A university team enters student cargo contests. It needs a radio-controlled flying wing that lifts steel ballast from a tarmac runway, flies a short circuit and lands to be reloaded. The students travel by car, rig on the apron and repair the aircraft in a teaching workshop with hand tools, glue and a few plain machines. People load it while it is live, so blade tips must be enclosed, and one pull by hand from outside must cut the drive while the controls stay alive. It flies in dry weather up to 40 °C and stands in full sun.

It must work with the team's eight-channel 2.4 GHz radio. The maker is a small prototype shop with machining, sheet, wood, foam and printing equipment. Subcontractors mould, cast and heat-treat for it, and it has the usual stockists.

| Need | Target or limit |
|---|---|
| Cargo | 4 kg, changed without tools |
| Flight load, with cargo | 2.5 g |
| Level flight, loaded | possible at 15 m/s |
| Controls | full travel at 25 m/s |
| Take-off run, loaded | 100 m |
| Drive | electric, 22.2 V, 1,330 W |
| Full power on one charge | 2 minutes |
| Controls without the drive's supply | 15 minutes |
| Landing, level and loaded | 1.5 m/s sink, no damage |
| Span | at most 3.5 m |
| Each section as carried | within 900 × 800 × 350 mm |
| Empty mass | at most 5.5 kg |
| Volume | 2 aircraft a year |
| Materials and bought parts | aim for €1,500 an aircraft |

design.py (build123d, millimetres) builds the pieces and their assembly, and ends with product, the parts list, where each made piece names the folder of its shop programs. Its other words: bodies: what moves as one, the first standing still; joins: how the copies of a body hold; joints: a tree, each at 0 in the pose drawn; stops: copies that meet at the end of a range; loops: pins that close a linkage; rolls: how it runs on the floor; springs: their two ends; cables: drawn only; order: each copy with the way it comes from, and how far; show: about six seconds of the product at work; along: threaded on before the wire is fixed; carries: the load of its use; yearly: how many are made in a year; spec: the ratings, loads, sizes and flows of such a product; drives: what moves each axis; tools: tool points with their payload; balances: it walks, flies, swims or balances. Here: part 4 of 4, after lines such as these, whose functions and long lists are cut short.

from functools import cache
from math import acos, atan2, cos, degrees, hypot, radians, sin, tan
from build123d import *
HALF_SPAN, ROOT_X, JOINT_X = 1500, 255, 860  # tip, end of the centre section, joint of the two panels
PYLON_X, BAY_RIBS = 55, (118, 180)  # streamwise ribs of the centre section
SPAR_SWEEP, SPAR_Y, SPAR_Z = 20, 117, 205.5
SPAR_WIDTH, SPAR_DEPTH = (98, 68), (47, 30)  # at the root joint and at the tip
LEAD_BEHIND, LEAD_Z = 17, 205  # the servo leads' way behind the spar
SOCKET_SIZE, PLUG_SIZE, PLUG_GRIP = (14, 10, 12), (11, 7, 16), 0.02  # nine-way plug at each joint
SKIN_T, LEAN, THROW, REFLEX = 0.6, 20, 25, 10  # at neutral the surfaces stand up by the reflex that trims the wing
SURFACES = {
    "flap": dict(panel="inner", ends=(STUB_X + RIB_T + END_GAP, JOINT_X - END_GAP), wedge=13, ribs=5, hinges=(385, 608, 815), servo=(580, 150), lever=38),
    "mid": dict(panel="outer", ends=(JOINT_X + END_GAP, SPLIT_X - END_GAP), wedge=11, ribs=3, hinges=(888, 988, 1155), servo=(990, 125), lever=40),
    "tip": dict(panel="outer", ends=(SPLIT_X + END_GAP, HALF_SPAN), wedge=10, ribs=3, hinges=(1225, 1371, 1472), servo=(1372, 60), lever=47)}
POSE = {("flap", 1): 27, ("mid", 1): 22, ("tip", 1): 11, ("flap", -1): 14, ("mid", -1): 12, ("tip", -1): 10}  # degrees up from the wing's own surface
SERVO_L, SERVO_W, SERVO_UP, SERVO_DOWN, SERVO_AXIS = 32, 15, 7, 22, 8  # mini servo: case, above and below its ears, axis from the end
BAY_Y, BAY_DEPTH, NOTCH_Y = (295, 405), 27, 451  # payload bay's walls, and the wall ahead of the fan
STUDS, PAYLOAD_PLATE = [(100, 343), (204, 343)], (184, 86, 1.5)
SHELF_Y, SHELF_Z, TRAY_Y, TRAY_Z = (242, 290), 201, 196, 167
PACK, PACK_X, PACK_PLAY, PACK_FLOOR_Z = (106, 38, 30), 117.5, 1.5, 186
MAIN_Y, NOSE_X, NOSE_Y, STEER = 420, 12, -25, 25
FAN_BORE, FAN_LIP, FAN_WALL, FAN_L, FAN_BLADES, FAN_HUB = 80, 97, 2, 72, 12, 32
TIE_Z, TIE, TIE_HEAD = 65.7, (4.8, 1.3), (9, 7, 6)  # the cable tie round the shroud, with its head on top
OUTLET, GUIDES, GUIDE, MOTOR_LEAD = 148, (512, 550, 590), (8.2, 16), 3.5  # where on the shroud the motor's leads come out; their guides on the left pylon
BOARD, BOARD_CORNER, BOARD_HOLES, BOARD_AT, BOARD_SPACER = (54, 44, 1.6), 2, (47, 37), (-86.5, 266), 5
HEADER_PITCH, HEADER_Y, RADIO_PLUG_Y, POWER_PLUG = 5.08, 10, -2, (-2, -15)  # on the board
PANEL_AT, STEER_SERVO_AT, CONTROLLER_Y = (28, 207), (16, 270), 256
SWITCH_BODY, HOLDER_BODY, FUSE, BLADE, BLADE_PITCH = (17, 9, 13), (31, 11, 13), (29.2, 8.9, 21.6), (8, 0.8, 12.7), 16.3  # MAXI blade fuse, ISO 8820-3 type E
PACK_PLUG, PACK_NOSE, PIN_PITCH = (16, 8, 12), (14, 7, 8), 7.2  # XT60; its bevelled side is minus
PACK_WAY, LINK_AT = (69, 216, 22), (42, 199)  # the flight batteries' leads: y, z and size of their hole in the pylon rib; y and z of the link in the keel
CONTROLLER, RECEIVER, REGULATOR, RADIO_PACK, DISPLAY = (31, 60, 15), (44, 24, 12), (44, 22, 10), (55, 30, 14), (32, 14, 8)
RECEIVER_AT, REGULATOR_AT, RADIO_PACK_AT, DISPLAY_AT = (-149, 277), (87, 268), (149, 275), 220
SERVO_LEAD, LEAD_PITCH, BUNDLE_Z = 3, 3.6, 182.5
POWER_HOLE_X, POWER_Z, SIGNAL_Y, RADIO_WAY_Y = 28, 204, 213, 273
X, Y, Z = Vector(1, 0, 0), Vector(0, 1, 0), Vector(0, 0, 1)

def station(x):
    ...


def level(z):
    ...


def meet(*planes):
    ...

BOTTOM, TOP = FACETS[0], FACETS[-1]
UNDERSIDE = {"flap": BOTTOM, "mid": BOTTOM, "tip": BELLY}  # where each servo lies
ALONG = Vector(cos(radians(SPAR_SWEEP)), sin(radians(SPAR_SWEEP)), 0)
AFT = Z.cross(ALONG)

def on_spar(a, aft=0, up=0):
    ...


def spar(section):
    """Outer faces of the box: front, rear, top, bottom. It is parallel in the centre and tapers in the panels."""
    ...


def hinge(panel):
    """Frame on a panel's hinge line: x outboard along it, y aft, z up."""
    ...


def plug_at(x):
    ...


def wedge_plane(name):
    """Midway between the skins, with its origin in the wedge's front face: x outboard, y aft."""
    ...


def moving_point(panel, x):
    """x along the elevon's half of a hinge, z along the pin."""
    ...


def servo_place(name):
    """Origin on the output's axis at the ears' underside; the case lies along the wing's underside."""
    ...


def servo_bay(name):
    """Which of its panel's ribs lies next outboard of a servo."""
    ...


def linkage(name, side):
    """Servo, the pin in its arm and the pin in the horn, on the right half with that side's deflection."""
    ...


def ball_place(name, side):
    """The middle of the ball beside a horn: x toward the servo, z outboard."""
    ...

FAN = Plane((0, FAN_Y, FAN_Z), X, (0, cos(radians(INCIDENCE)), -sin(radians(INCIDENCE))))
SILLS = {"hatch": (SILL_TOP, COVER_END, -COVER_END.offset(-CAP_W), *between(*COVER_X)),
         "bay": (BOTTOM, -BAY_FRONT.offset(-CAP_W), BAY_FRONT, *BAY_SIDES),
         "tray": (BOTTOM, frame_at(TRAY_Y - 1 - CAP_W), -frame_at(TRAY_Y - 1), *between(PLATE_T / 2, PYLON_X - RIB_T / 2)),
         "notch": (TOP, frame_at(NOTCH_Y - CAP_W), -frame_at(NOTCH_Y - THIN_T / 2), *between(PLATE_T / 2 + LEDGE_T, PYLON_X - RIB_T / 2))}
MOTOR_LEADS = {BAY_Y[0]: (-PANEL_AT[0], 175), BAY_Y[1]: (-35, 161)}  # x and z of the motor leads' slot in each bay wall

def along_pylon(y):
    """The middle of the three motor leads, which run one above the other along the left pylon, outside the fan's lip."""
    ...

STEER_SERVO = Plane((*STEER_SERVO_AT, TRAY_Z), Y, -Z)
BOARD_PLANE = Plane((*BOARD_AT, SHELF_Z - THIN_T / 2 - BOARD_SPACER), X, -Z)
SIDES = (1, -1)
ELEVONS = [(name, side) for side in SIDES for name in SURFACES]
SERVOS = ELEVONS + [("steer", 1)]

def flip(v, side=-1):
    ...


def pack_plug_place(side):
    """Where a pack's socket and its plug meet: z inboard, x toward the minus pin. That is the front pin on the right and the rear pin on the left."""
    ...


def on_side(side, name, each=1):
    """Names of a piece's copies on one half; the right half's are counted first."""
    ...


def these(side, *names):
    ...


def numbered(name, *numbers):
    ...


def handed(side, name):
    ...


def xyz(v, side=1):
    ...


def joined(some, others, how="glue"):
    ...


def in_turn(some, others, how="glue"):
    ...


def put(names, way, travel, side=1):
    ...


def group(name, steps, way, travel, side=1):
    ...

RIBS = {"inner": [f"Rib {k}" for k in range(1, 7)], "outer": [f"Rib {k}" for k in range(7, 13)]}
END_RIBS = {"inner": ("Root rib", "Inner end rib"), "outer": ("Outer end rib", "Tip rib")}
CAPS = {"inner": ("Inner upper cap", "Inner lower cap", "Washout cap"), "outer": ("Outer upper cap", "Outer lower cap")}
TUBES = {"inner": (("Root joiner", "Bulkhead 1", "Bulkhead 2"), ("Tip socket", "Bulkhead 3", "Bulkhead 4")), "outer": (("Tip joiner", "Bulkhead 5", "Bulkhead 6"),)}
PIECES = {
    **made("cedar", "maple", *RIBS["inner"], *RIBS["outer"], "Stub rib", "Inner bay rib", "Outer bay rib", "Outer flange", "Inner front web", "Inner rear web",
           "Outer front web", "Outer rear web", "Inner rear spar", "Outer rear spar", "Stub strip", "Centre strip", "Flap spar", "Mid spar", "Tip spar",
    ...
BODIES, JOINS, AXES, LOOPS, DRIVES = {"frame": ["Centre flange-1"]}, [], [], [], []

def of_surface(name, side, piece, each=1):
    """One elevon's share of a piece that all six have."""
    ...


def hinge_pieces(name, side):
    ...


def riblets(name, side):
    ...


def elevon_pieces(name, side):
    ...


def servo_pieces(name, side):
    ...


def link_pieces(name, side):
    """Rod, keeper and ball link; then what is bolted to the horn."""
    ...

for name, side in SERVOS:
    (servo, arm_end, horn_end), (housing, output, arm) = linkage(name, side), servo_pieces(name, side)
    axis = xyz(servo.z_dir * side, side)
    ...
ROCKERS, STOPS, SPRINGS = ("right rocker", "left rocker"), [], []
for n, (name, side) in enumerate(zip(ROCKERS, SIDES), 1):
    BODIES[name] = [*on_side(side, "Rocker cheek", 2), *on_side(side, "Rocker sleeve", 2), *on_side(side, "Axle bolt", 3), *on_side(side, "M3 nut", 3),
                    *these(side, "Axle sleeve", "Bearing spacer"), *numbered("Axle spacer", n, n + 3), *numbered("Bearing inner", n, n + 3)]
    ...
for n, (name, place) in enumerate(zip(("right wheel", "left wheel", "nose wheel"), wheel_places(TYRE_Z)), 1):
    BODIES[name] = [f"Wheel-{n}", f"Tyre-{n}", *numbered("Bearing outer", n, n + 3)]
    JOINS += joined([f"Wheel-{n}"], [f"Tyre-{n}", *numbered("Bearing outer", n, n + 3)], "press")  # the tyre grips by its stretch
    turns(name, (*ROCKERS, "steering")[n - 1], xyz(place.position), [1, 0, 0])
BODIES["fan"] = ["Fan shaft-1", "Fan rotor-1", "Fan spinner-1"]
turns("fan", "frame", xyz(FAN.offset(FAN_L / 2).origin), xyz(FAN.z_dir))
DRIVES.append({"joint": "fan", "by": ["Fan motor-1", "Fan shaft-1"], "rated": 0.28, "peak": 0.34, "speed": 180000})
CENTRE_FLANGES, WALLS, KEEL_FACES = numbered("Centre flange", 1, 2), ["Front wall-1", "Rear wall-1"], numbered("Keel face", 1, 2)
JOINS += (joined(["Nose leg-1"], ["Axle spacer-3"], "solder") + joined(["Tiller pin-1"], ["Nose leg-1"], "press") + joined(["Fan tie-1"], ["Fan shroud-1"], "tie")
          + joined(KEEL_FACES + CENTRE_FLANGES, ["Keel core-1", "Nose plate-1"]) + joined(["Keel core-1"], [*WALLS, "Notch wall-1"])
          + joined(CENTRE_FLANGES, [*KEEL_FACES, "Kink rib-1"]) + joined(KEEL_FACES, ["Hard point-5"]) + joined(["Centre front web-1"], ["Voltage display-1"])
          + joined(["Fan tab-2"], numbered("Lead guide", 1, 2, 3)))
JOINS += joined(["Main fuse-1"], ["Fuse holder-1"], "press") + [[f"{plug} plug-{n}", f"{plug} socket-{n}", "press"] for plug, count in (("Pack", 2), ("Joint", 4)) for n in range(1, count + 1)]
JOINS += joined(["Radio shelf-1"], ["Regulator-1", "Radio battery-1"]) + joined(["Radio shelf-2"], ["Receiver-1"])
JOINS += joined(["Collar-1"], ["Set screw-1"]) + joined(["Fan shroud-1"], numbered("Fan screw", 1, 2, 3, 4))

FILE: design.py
# Painted pieces are painted after gluing. The film is ironed on by its own adhesive, all round its edge, and then shrunk; it is drawn and cut as it is after trimming
for side in SIDES:
    pylon, core, roof, shelf, floor, stop, strip, hatch = these(side, "Pylon rib", "Leg core", "Bay roof", "Radio shelf", "Battery floor", "Battery stop", "Centre strip", "Bay hatch")
    keel_face, keel_ledge, pylon_ledge, leg_ledge, lower = these(side, "Keel face", "Keel ledge", "Pylon ledge", "Leg ledge", "Centre lower film")
    hatch_sill, bay_sill, tray_sill, notch_sill = these(side, *[f"{name.title()} sill" for name in SILLS])
    bay_ribs, webs = these(side, "Inner bay rib", "Outer bay rib"), these(side, "Centre front web", "Centre rear web")
    faces, bulkheads, beams, blocks = on_side(side, "Leg face", 2), on_side(side, "Centre bulkhead", 2), on_side(side, "Payload beam", 2), on_side(side, "Hatch block", 3)
    edge, film, magnets, thin = handed(side, "centre edge-1"), handed(side, "centre film-1"), on_side(side, "Magnet", 7), on_side(side, "Thin magnet", 3)
    JOINS += (joined(CENTRE_FLANGES, [*webs, *bulkheads, pylon, *bay_ribs, core, *faces]) + joined(bulkheads, [*these(side, "Root socket"), *webs]) + joined(webs, ["Kink rib-1"])
              + joined(faces, [core, *these(side, "Leg spine", "Dowel seat")]) + joined(faces[:1], [roof, leg_ledge, bay_sill, *blocks[::2]])
              + joined(these(side, "Corner block"), [faces[0], WALLS[1], roof])
              + joined([pylon], [*these(side, "Fan tab"), floor, stop, shelf, roof, *WALLS, "Notch wall-1", pylon_ledge, hatch_sill, bay_sill, tray_sill, notch_sill, edge])
              + joined(bay_ribs, [shelf, roof, strip, hatch_sill, bay_sill]) + joined(bay_ribs[1:], [floor, stop, edge]) + joined([floor], [webs[0], stop])
              + joined(WALLS, [roof, faces[0]]) + joined([roof], beams) + in_turn([WALLS[0], WALLS[1], WALLS[1]], blocks) + joined([strip], [pylon_ledge, leg_ledge])
              + in_turn(beams, on_side(side, "Tee nut", 2)) + joined([keel_face], [keel_ledge, tray_sill]) + joined([keel_ledge], [edge]) + joined([notch_sill], ["Notch wall-1"])
              + joined(["Servo tray-1" if side > 0 else "Controller tray-1"], [keel_face, pylon, WALLS[0]])
              + joined([film, lower], [edge, keel_face, pylon, *bay_ribs, core, pylon_ledge, leg_ledge, "Notch wall-1"])
              + joined([film], [keel_ledge, hatch_sill, notch_sill]) + joined([lower], [bay_sill, tray_sill, strip, *WALLS])
              + in_turn(magnets, [*blocks, stop, stop, *[handed(side, "nose hatch-1")] * 2]) + joined([hatch], thin + on_side(side, "Hatch hook", 2))
              + in_turn(magnets, thin + magnets[5:], "magnet") + joined([core], on_side(side, "Joint socket", 2)[:1])
              + joined(these(side, "Battery strap"), [*these(side, "Flight battery"), floor], "tie")
              + joined(these(side, "Stub rib"), these(side, "Inner rear spar", "Stub strip")) + joined(these(side, "Root rib"), these(side, "Stub strip"))
              + joined([handed(side, "inner film-1"), handed(side, "inner lower film-1")], these(side, "Stub rib")) + joined([handed(side, "inner lower film-1")], these(side, "Stub strip"))
              + joined(these(side, "Inner end rib"), on_side(side, "Joint socket", 2)[1:])
              + in_turn(on_side(side, "Web doubler", 2), these(side, "Inner front web", "Inner rear web")) + joined(on_side(side, "Web doubler", 2), these(side, "Bulkhead 1", "Bulkhead 2")))
    for k, panel in enumerate(RIBS):
        flanges, ribs, ends, (upper_cap, *lower_caps) = on_side(side, f"{panel.title()} flange", 2), these(side, *RIBS[panel]), these(side, *END_RIBS[panel]), these(side, *CAPS[panel])
        rear, ledge, lower = *these(side, f"{panel.title()} rear spar", ("Root ledge", "Tip ledge")[k]), handed(side, f"{panel} lower film-1")
        webs, edge, film = these(side, f"{panel.title()} front web", f"{panel.title()} rear web"), handed(side, f"{panel} edge-1"), handed(side, f"{panel} film-1")
        dowel, pad = on_side(side, "Dowel", 2)[k], on_side(side, "Hard point", 2)[k]
        JOINS += (joined(flanges, webs + ribs + ends) + joined(webs, ribs) + joined(ribs + ends, [edge, film, lower]) + joined(ribs[1 - k:] + ends, [rear]) + joined(ribs[1 - k:], [upper_cap])
                  + joined([rear], [upper_cap, *lower_caps]) + joined([film], [edge, upper_cap, ledge]) + joined([lower], [edge, *lower_caps])
                  + joined(ends[:1], [dowel, pad]) + joined([dowel], [pad]) + joined([ledge], ends[k:k + 1]))
        for round_tube, *walls in TUBES[panel]:
            JOINS += joined(these(side, *walls), flanges + webs + these(side, round_tube))
        for name in SURFACES:
            if SURFACES[name]["panel"] == panel:
                blocks, points, _, _ = hinge_pieces(name, side)
                JOINS += (joined(these(side, f"{name.title()} servo frame"), [*ribs[servo_bay(name) - 1:servo_bay(name) + 1], lower])
                          + joined(of_surface(name, side, "Servo mount"), of_surface(name, side, "Servo cover")) + joined([rear, upper_cap], blocks) + in_turn(points, blocks))


# ---- Order of assembly
UP, DOWN = -BOTTOM.z_dir, BOTTOM.z_dir


def tube_steps(side, round_tube, walls):
    """A tube with its two bulkheads, stood in the slots of the rear web."""
    return group(handed(side, round_tube), [{"put": these(side, round_tube)}, put(walls[:1], -ALONG, 210, side), put(walls[1:], ALONG, 40, side)], -AFT, 20, side)

def sandwich_steps(core, faces, inserts, side):
    return [{"put": faces[:1]}, put([core], X, 20, side), *[put([insert], X, 20, side) for insert in inserts], put(faces[1:], X, 20, side)]


def servo_steps(name, side):
    n, way = SERVOS.index((name, side)) + 1, linkage(name, side)[0].z_dir
    return [put(servo_pieces(name, side), way, 40, side), put(numbered("Servo screw", 2 * n - 1, 2 * n), way, 15, side), put(numbered("M2 nut", 2 * n - 1, 2 * n), -way, 5, side)]


def door_steps(name, side):
    """A servo is screwed to its cover on the bench, and goes into the wing on it."""
    down = UNDERSIDE[name].z_dir
    steps = [{"put": of_surface(name, side, "Servo mount")}, *servo_steps(name, side), put(of_surface(name, side, "Servo cover"), down, 30, side)]
    return group(handed(side, f"{name} servo"), steps, down, 40, side) + [put(of_surface(name, side, "Tapping screw", 4), down, 10, side)]


def link_steps(name, side):
    (rod, keeper, link, ball, bolt, nut), on = link_pieces(name, side), ball_place(name, side)
    return [*group(handed(side, f"{name} linkage"), [{"put": [rod]}, put([link, ball], -on.x_dir, 12, side)], on.z_dir, 9, side),
            put([keeper], -on.z_dir, 5, side), put([bolt], on.z_dir, 15, side), put([nut], -on.z_dir, 6, side)]


def wheel_steps(n, side):
    first, second = [put([f"Bearing outer-{k}", f"Bearing inner-{k}"], -X, 20, side) for k in (n, n + 3)]
    return group(f"wheel {n}", [{"put": [f"Wheel-{n}"]}, first, put([f"Bearing spacer-{n}"], -X, 15, side), second, put([f"Tyre-{n}"], X, 20, side)], -X, 35, side)


def rocker_steps(n, side):
    """The outer cheek is bolted through the sleeves; wheel and inner cheek follow from inboard."""
    (inner, outer), rings = on_side(side, "Rocker cheek", 2), on_side(side, "Spring ring", 2)
    return [put(these(side, "Rocker bush", "Ring peg"), -X, 25, side), put(on_side(side, "Rocker sleeve", 2), -X, 25, side), put(rings[:1], -X, 10, side), put(rings[1:], X, 10, side),
            put([outer], X, 10, side), put(on_side(side, "Axle bolt", 3), X, 40, side), put(these(side, "Axle sleeve"), -X, 35, side),
            put([f"Axle spacer-{n}"], -X, 35, side), *wheel_steps(n, side), put([f"Axle spacer-{n + 3}"], -X, 20, side), put([inner], -X, 15, side),
            put(on_side(side, "M3 nut", 3), -X, 12, side)]


def elevon_steps(name, side):
    (top, bottom, front, wedge, crank), (_, fixed, moving, blocks), s = elevon_pieces(name, side), hinge_pieces(name, side), SURFACES[name]
    h = hinge(s["panel"])
    lifted = lambda v: v.rotate(Axis((0, 0, 0), h.x_dir), POSE[name, side])
    steps = [{"put": [top]}, put([crank, *riblets(name, side), *blocks], lifted(-Z), 30, side), put([wedge], lifted(-wedge_plane(name).z_dir), 10, side),
             put([front], lifted(-Y), 20, side), put([bottom], lifted(-h.z_dir), 70, side),
             put(fixed + moving, lifted(-moving_point(s["panel"], JOINT_X).x_dir), 25, side)]
    return group(handed(side, f"{name} elevon"), steps, h.y_dir, 40, side)


def panel_steps(panel, side):
    k, title, surfaces = list(RIBS).index(panel), panel.title(), [name for name, s in SURFACES.items() if s["panel"] == panel]
    (top, bottom), (first, last), (upper_cap, *lower_caps) = on_side(side, f"{title} flange", 2), these(side, *END_RIBS[panel]), these(side, *CAPS[panel])
    doublers = on_side(side, "Web doubler", 2) * (panel == "inner")
    steps = [{"put": these(side, f"{title} rear web")}, *[put([doubler], -AFT, 10, side) for doubler in doublers[1:]]]
    for round_tube, *walls in TUBES[panel]:
        steps += tube_steps(side, round_tube, these(side, *walls))
    steps += [put([piece], -AFT, 10, side) for piece in doublers[:1] + these(side, f"{title} front web")]
    steps += [put([bottom], -Z, 10), put([top], Z, 10), put([first], ALONG, 800, side), put(on_side(side, "Hard point", 2)[k:k + 1], X, 10, side),
              put(on_side(side, "Dowel", 2)[k:k + 1], -X, 20, side), put(these(side, *RIBS[panel]), ALONG, 800, side),
              put(these(side, ("Root ledge", "Tip ledge")[k]), (Z, ALONG)[k], 30, side), put([last], ALONG, 30, side), put(these(side, f"{title} rear spar"), Y, 120),
              put([block for name in surfaces for block in hinge_pieces(name, side)[0]], Z, 20), put([upper_cap], Z, 10), *[put([cap], -Z, 10) for cap in lower_caps]]
    for name in surfaces[::-1]:
        steps += elevon_steps(name, side)
    if panel == "inner":
        steps += [put(these(side, "Stub rib"), -Z, 40), put(these(side, "Stub strip"), DOWN, 20, side), put(on_side(side, "Joint socket", 2)[1:], X, 20, side)]
    steps += [put([handed(side, f"{panel} edge-1")], -Y, 60), put(these(side, *[f"{name.title()} servo frame" for name in surfaces]), -Z, 30),
              put([handed(side, f"{panel} lower film-1")], -Z, 40), put([handed(side, f"{panel} film-1")], Z, 100)]
    for name in surfaces:
        steps += door_steps(name, side) + link_steps(name, side)
    bolt, washers = these(side, ("Long bolt", "Short bolt")[k]), on_side(side, "M4 washer", 4)[2 * k:2 * k + 2]
    return [put(on_side(side, "Joint plug", 2)[k:k + 1], X, 20, side), *group(handed(side, f"{panel} panel"), steps, ALONG, 200, side),
            put(washers[:1], X, 5, side), put(bolt, X, 25, side), put(washers[1:], -X, 12, side), put(on_side(side, "M4 nut", 2)[k:k + 1], -X, 12, side)]


def loading_steps(side):
    """What is done before every flight, all by hand."""
    magnets, aft = on_side(side, "Magnet", 7), Y - DOWN * DOWN.Y
    nose = [{"put": [handed(side, "nose hatch-1")]}, put(magnets[5:], AFT, 5, side)]
    stack = [{"put": on_side(side, "Thumb screw", 2)}, *[put(pieces, UP, 30, side) for pieces in (on_side(side, "Wave washer", 2), these(side, "Payload plate"), on_side(side, "Screw keeper", 2))]]
    hatch = [{"put": these(side, "Bay hatch")}, put(on_side(side, "Hatch hook", 2) + on_side(side, "Thin magnet", 3), UP, 10, side)]
    return [put(these(side, "Flight battery", "Pack socket"), Z, 60), {"put": these(side, "Battery strap"), "in_place": "tied"}, put(these(side, "Pack plug"), -ALONG, 10, side),
            *group(handed(side, "nose hatch"), nose, -Y, 100), *group(handed(side, "payload"), stack, DOWN, 60, side),
            {"group": handed(side, "bay hatch"), "steps": hatch}, {"put": ["@" + handed(side, "bay hatch")], "path": [xyz(aft * 8, side), xyz(-Z * 20)]}]


ORDER = [{"put": ["Kink rib-1"]}]
for side in SIDES:
    half = [{"put": these(side, "Centre rear web")}, *tube_steps(side, "Root socket", on_side(side, "Centre bulkhead", 2)), put(these(side, "Centre front web"), -AFT, 10, side)]
    ORDER += group(handed(side, "centre spar"), half, X, 10, side)
ORDER += [put(CENTRE_FLANGES[1:], -Z, 10), put(CENTRE_FLANGES[:1], Z, 10),
          *group("keel", sandwich_steps("Keel core-1", KEEL_FACES[::-1], ["Nose plate-1", "Hard point-5"], 1), ALONG, 320), put(numbered("Keel ledge", 1, 2), Z, 80)]
for side in SIDES:
    ribs = [{"put": these(side, "Pylon rib")}, put(these(side, "Fan tab"), -X, 10, side), put(these(side, "Radio shelf", "Pylon ledge"), X, 10, side),
            put(these(side, "Inner bay rib"), X, 80, side), put(these(side, "Outer bay rib"), X, 10, side), put(these(side, "Battery floor"), Z, 60),
            put(these(side, "Battery stop", "Hatch sill"), Z, 40), put(on_side(side, "Magnet", 7)[3:5], -AFT, 5, side)]
    roof = [{"put": these(side, "Bay roof")}, put(on_side(side, "Payload beam", 2), UP, 5, side), put(on_side(side, "Tee nut", 2), UP, 10, side)]
    ORDER += [*group(handed(side, "ribs"), ribs, ALONG, 260, side), *group(handed(side, "roof"), roof, -Z, 60)]
ORDER += [put(WALLS, -Z, 50), put(["Notch wall-1"], Y, 20), put(numbered("Notch sill", 1, 2), Z, 10), put(numbered("Lead guide", 1, 2, 3), X, 10),
          *group("servo tray", [{"put": ["Servo tray-1"]}, *servo_steps("steer", 1), put(["Radio switch-1"], -Z, 20), put(numbered("Tapping screw", 25, 26), -Z, 10)], -Z, 50),
          *group("controller tray", [{"put": ["Controller tray-1"]}, put(["Speed controller-1", "Fuse holder-1"], -Z, 20), put(numbered("Tapping screw", 27, 28, 29, 30), -Z, 10)], -Z, 50),
          put(["Receiver-1", "Regulator-1", "Radio battery-1", *numbered("Board spacer", 1, 2, 3, 4)], -Z, 60), put(["Servo board-1"], -Z, 60),
          put(numbered("Board screw", 1, 2, 3, 4), -Z, 15), put(numbered("M2 nut", 15, 16, 17, 18), Z, 5), put(["Voltage display-1"], -AFT, 15)]
for n, side in enumerate(SIDES, 1):
    leg_steps = sandwich_steps(these(side, "Leg core")[0], on_side(side, "Leg face", 2), these(side, "Leg spine", "Dowel seat"), side)
    ORDER += [*group(handed(side, "leg"), leg_steps + [put(these(side, "Leg ledge"), -X, 10, side), put(on_side(side, "Joint socket", 2)[:1], X, 20, side)], ALONG, 60, side),
              put(these(side, "Corner block"), -Z, 40),
              put(these(side, "Centre strip", "Bay sill", "Tray sill") + on_side(side, "Hatch block", 3), -Z, 30), put(on_side(side, "Magnet", 7)[:3], DOWN, 5, side),
              put([handed(side, "centre edge-1")], -Y, 60), put(these(side, "Centre lower film"), -Z, 40), put([handed(side, "centre film-1")], Z, 100),
              *rocker_steps(n, side)]
nose_leg = [{"put": ["Nose leg-1"]}, put(["Axle spacer-3"], -X, 35), put(["Collar-1"], Z, 85), put(["Set screw-1"], X, 10), put(["Nose buffer-1"], Z, 75), put(["Buffer washer-1"], Z, 60),
            put(["Steering block-1"], Z, 60), put(["Tiller-1"], Z, 25), put(["Tiller pin-1"], -Y, 15), *wheel_steps(3, 1), put(["M6 nut-1"], -X, 12)]
fan = ["Fan shroud-1", "Fan lip-1", "Fan motor-1", *BODIES["fan"]]
ORDER += [*group("nose leg", nose_leg, X, 40), put(numbered("M4 washer", 9, 10), -X, 5), put(numbered("Long bolt", 3, 4), -X, 25), put(numbered("M4 washer", 11, 12), X, 12),
          put(numbered("M4 nut", 5, 6), X, 12), put(["Steering rod-1"], -Z, 9), put(numbered("Rod keeper", 7, 8), Z, 5), put(fan, Z, 80), {"put": ["Fan tie-1"], "in_place": "tied"}]
for side in SIDES:
    ORDER += [put(on_side(side, "M3 washer", 2), X, 5, side), put(on_side(side, "Fan screw", 2), X, 12, side), *panel_steps("inner", side), *panel_steps("outer", side)]
ORDER += [*loading_steps(1), *loading_steps(-1), put(["Main fuse-1"], -Z, 15)]

# ---- Cables
# 22.2 V rail, 60 A, 10 AWG: the speed controller's minus, the left pack's minus; the left pack's plus, the link through the keel, the right pack's minus;
#   the right pack's plus, the 80 A fuse, the 80 A speed controller's plus. Three 12 AWG leads go on to the fan's motor, which has no encoder or brake;
#   their plugs and slack lie between the bay's walls, and from there they run taut through a slot, three guides and a tie. The fuse is also the arming plug.
# 7.4 V rail, 10 A, twin 18 AWG: radio battery (25 A), radio switch, regulator; the voltage display hangs on the regulator's input.
#   With every servo stalled the regulator still gets 6.8 V. At a flight's mean 2 A the battery lasts 25 minutes.
# 6 V rail, 10 A: regulator to the servo board, which feeds the receiver, five servos of 1 A and two of 1.6 A when stalled, 8.3 A in all.
#   The radio switch cuts them all, and without pulses the speed controller stops the fan.
# Signals: a ten-way ribbon brings the receiver's eight channels to the servo board, whose headers are listed in CHANNELS; three-core 22 AWG.
#   Each servo has the same three ways on both sides of every joint's plug, and its own driver and potentiometer.
# All are fast to the frame at both ends: no cable crosses an axis. The leads of servos, radio battery and speed controller part at plugs
#   next to each unit, inside the wing, and every plug has 50 mm of slack behind it; neither is drawn
CHANNELS = [("flap", -1), ("mid", -1), ("tip", -1), ("tip", 1), ("mid", 1), ("flap", 1), "steering", "throttle"]
WAYS = {"tip": -1, "mid": 0, "flap": 1}  # in the joints' plugs, from front to rear
MINUS, PLUS = 1, -1  # of an XT60, along its x


def lead(d, colour, *corners, side=1):
    """A cable along straight runs, bent to 3.5 diameters at each corner."""
    points = [Vector(c) for c in corners]
    runs = [(b - a).normalized() for a, b in zip(points, points[1:])]
    through = [(points[0], runs[0])]
    for p, a, b in zip(points[1:], runs, runs[1:]):
        reach = 3.5 * d * tan(radians(a.get_angle(b)) / 2)
        through += [(p - a * reach, a), (p + b * reach, b)]
    return {"d": d, "finish": f"{colour} rubber", "through": [["frame", xyz(p, side), xyz(way, side)] for p, way in through + [(points[-1], runs[-1])]]}


def pack_lead(pole, side, *outs):
    """Points in line with one pin of a flight battery's plug, so far inboard of where it meets the socket."""
    return [pack_plug_place(side).from_local_coords((pole * PIN_PITCH / 2, 0, out)) for out in outs]


def to_keel(pole, side):
    return [*pack_lead(pole, side, PACK_PLUG[2], PACK[0] / 2 + 1), (side * 24, *LINK_AT)]


def to_spar(pole, side, x):
    return [*pack_lead(pole, side, PACK_PLUG[2], 30), (side * PYLON_X, PACK_WAY[0] + 4, PACK_WAY[1] + 3), (side * x, 60, 207)]


def motor_lead(k):
    (x0, z0), (x1, z1), outlet = *MOTOR_LEADS.values(), FAN.location * Rot(0, 0, OUTLET)
    return [(x0 - 6 * k, CONTROLLER_Y + CONTROLLER[1] / 2, z0), (x0 - 6 * k, BAY_Y[0] + 8, z0), *[(x1 - 6 * k, BAY_Y[1] + aft, z1) for aft in (-8, 8)],
            *[along_pylon(y) + Z * k * LEAD_PITCH for y in (NOTCH_Y - 8, GUIDES[-1] + 6)],
            *[(outlet * Pos(FAN_BORE / 2 + FAN_WALL + MOTOR_LEAD / 2 + 0.1, k * LEAD_PITCH, z)).position for z in (TIE_Z - 8, FAN_L - 3.5)]]


def header(k):
    return BOARD_PLANE.from_local_coords(((k - 3.5) * HEADER_PITCH, HEADER_Y, BOARD[2]))


def from_header(channel, y, z):
    p = header(CHANNELS.index(channel))
    return [p, (p.X, p.Y, z), (p.X, y, z)]


def behind_spar(panel, x, aft, z=LEAD_Z):
    return meet(spar(panel)[1].offset(LEAD_BEHIND + aft), station(x), level(z))


def to_servo(name, aft, z):
    """From the way behind the spar to the front end of a servo's case. The tip's servo lies in that way, and is met at its foot."""
    servo = servo_place(name)
    if name == "tip":
        return [behind_spar("outer", servo.origin.X - 130, aft, z), *[servo.from_local_coords((SERVO_AXIS - SERVO_L + 3, 2, -SERVO_DOWN - out)) for out in (24, 0)]]
    end, near = [servo.from_local_coords((SERVO_AXIS - SERVO_L - out, 0, 3 - SERVO_DOWN)) for out in (0, 12)]
    return [behind_spar(SURFACES[name]["panel"], end.X + 24, aft, z), near, end]


def joint_pin(x, name, out):
    return plug_at(x) + Vector(out, WAYS[name] * LEAD_PITCH)


CONTROLLER_TOP, HOLDER_TOP = TRAY_Z + CONTROLLER[2], TRAY_Z + HOLDER_BODY[2]
x, y = PANEL_AT
CABLES = [
    lead(4, "black", *to_spar(MINUS, -1, POWER_HOLE_X - 3), (3 - POWER_HOLE_X, 238, 207), (3 - POWER_HOLE_X, 238, CONTROLLER_TOP)),
    lead(4, "blue", *to_keel(PLUS, -1), *to_keel(MINUS, 1)[::-1]),
    lead(4, "red", *to_spar(PLUS, 1, POWER_HOLE_X), (POWER_HOLE_X, 198, 198), (8 - x, y - 2, 196), (8 - x, y - 2, HOLDER_TOP)),
    lead(4, "red", (-x - 8, y - 2, HOLDER_TOP), (-x - 8, y - 2, 198), (-x - 8, 238, 198), (-x - 8, 238, CONTROLLER_TOP)),
    *[lead(3.5, colour, *pack_lead(pole, side, -PACK_PLUG[2], -41), pack_lead(pole, side, -47)[0] - Z * PACK_PLUG[1] / 2) for side in SIDES for pole, colour in ((PLUS, "red"), (MINUS, "black"))],
    *[lead(MOTOR_LEAD, colour, *motor_lead(k)) for k, colour in ((1, "red"), (0, "yellow"), (-1, "black"))],
    lead(3, "red", (RADIO_PACK_AT[0] - RADIO_PACK[0] / 2, 272, 188), (x + 9, 272, 186), (x + 5, 240, 175), (x + 5, y + 4.5, 175)),
    lead(3, "red", (x - 1, y + 4.5, 175), (x - 1, 236, 176), (x + 2, 265, 193), (REGULATOR_AT[0] - REGULATOR[0] / 2, 265, 193)),
    lead(3, "red", (REGULATOR_AT[0] - REGULATOR[0] / 2, 276, 193), (-15, 279, 193), (-PYLON_X, 280, 184),
         *[BOARD_PLANE.from_local_coords((*POWER_PLUG, BOARD[2] + out)) for out in (12, 0)]),
    *[lead(1.2, colour, (REGULATOR_AT[0] + 10, REGULATOR_AT[1] - REGULATOR[1] / 2, z), (REGULATOR_AT[0] + 10, 238, z), (BAY_RIBS[0] + 4, 238, z),
           on_spar(DISPLAY_AT + 9 + u, 64, z - SPAR_Z), on_spar(DISPLAY_AT + u, 62, 15), on_spar(DISPLAY_AT + u, -SPAR_WIDTH[0] / 2, 15))
      for colour, u, z in (("red", -0.9, 192.6), ("black", 0.9, 191))],
    lead(1.2, "grey", (RECEIVER_AT[0] + RECEIVER[0] / 2, 272, 191), (-110, 270, 189), *[BOARD_PLANE.from_local_coords((0, RADIO_PLUG_Y, BOARD[2] + out)) for out in (9, 0)]),
    lead(SERVO_LEAD, "orange", *from_header("steering", SIGNAL_Y + 3 * LEAD_PITCH, BUNDLE_Z), (STEER_SERVO_AT[0], SIGNAL_Y + 3 * LEAD_PITCH, BUNDLE_Z),
         STEER_SERVO.from_local_coords((SERVO_AXIS - SERVO_L, 0, 3 - SERVO_DOWN))),
    lead(SERVO_LEAD, "orange", *from_header("throttle", 229, BUNDLE_Z), (-x - CONTROLLER[0] / 2, 229, CONTROLLER_TOP - 2.5))]
for name, side in ELEVONS:
    aft = WAYS[name] * LEAD_PITCH
    if side > 0:
        start = [*from_header((name, side), SIGNAL_Y + LEAD_PITCH + aft, BUNDLE_Z), (PYLON_X + 15, SIGNAL_Y + LEAD_PITCH + aft, BUNDLE_Z)]
    else:
        start = [flip(Vector(p)) for p in from_header((name, side), 228 + aft, BUNDLE_Z)]
    CABLES.append(lead(SERVO_LEAD, "orange", *start, (BAY_RIBS[0] + 4, 229 + aft, BUNDLE_Z), (BAY_RIBS[1] + 18, 258 + aft, BUNDLE_Z),
                       *[joint_pin(ROOT_X, name, out) for out in (-26, -SOCKET_SIZE[2])], side=side))
    start = [joint_pin(ROOT_X, name, out) for out in (PLUG_SIZE[2] / 2, 14)]
    if name == "flap":
        CABLES.append(lead(SERVO_LEAD, "orange", *start, *to_servo(name, aft, LEAD_Z), side=side))
    else:
        CABLES.append(lead(SERVO_LEAD, "orange", *start, behind_spar("inner", JOINT_X - 50, aft, LEAD_Z + 2), *[joint_pin(JOINT_X, name, out) for out in (-22, -SOCKET_SIZE[2])], side=side))
        CABLES.append(lead(SERVO_LEAD, "orange", *[joint_pin(JOINT_X, name, out) for out in (PLUG_SIZE[2] / 2, 14)], behind_spar("outer", JOINT_X + 60, aft, LEAD_Z + 4),
                           *to_servo(name, aft, LEAD_Z + 4), side=side))


def sticks(pitch, roll, flaps):
    """The elevons' angles for so many degrees of stick from neutral."""
    return {handed(side, f"{name} elevon").lower(): REFLEX - POSE[name, side] + (flaps if name == "flap" else pitch + side * roll) for name, side in ELEVONS}


product = {
    "name": "Swept flying wing with a ducted fan, for a student cargo contest",
    "yearly": 2,
    "pieces": PIECES,
    "bodies": BODIES,
    "joins": JOINS,
    "joints": AXES,
    "stops": STOPS,
    "springs": SPRINGS,
    "loops": LOOPS,
    "drives": DRIVES,
    "tools": [{"on": "Front wall-1", "at": [0, STUDS[0][1], 185], "payload_kg": 4}],  # midway between the two stacks of plates
    "balances": True,  # it flies
    "rolls": {"along": [0, -1, 0], "wheels": [["right wheel", "Tyre-1"], ["left wheel", "Tyre-2"], ["nose wheel", "Tyre-3"]]},
    "cables": CABLES,
    "order": ORDER,
    "show": [{"move": {**sticks(0, THROW, -THROW), "steering": STEER}, "seconds": 1}, {"move": {**sticks(0, -THROW, THROW), "steering": -STEER}, "seconds": 1.3},
             {"move": {**sticks(0, 0, 0), "steering": 0, "fan": 720}, "seconds": 1.2}, {"move": {**sticks(20, 0, 15), "fan": 5400, "roll": 900}, "seconds": 2.5, "steady": True}],
    "carries": [{"on": numbered("Payload plate", 1, 2), "newtons": 100}],  # 4 kg at 2.5 g
    # It balances at y = 351 empty and 349 loaded, 5% of the mean chord ahead of the neutral point at 373. At neutral it trims at a lift coefficient of 0.65: 12.5 m/s, loaded.
    "spec": {"grams": 4370, "size": [2 * HALF_SPAN, None, None], "volts": 22.2, "watts": 1330}}
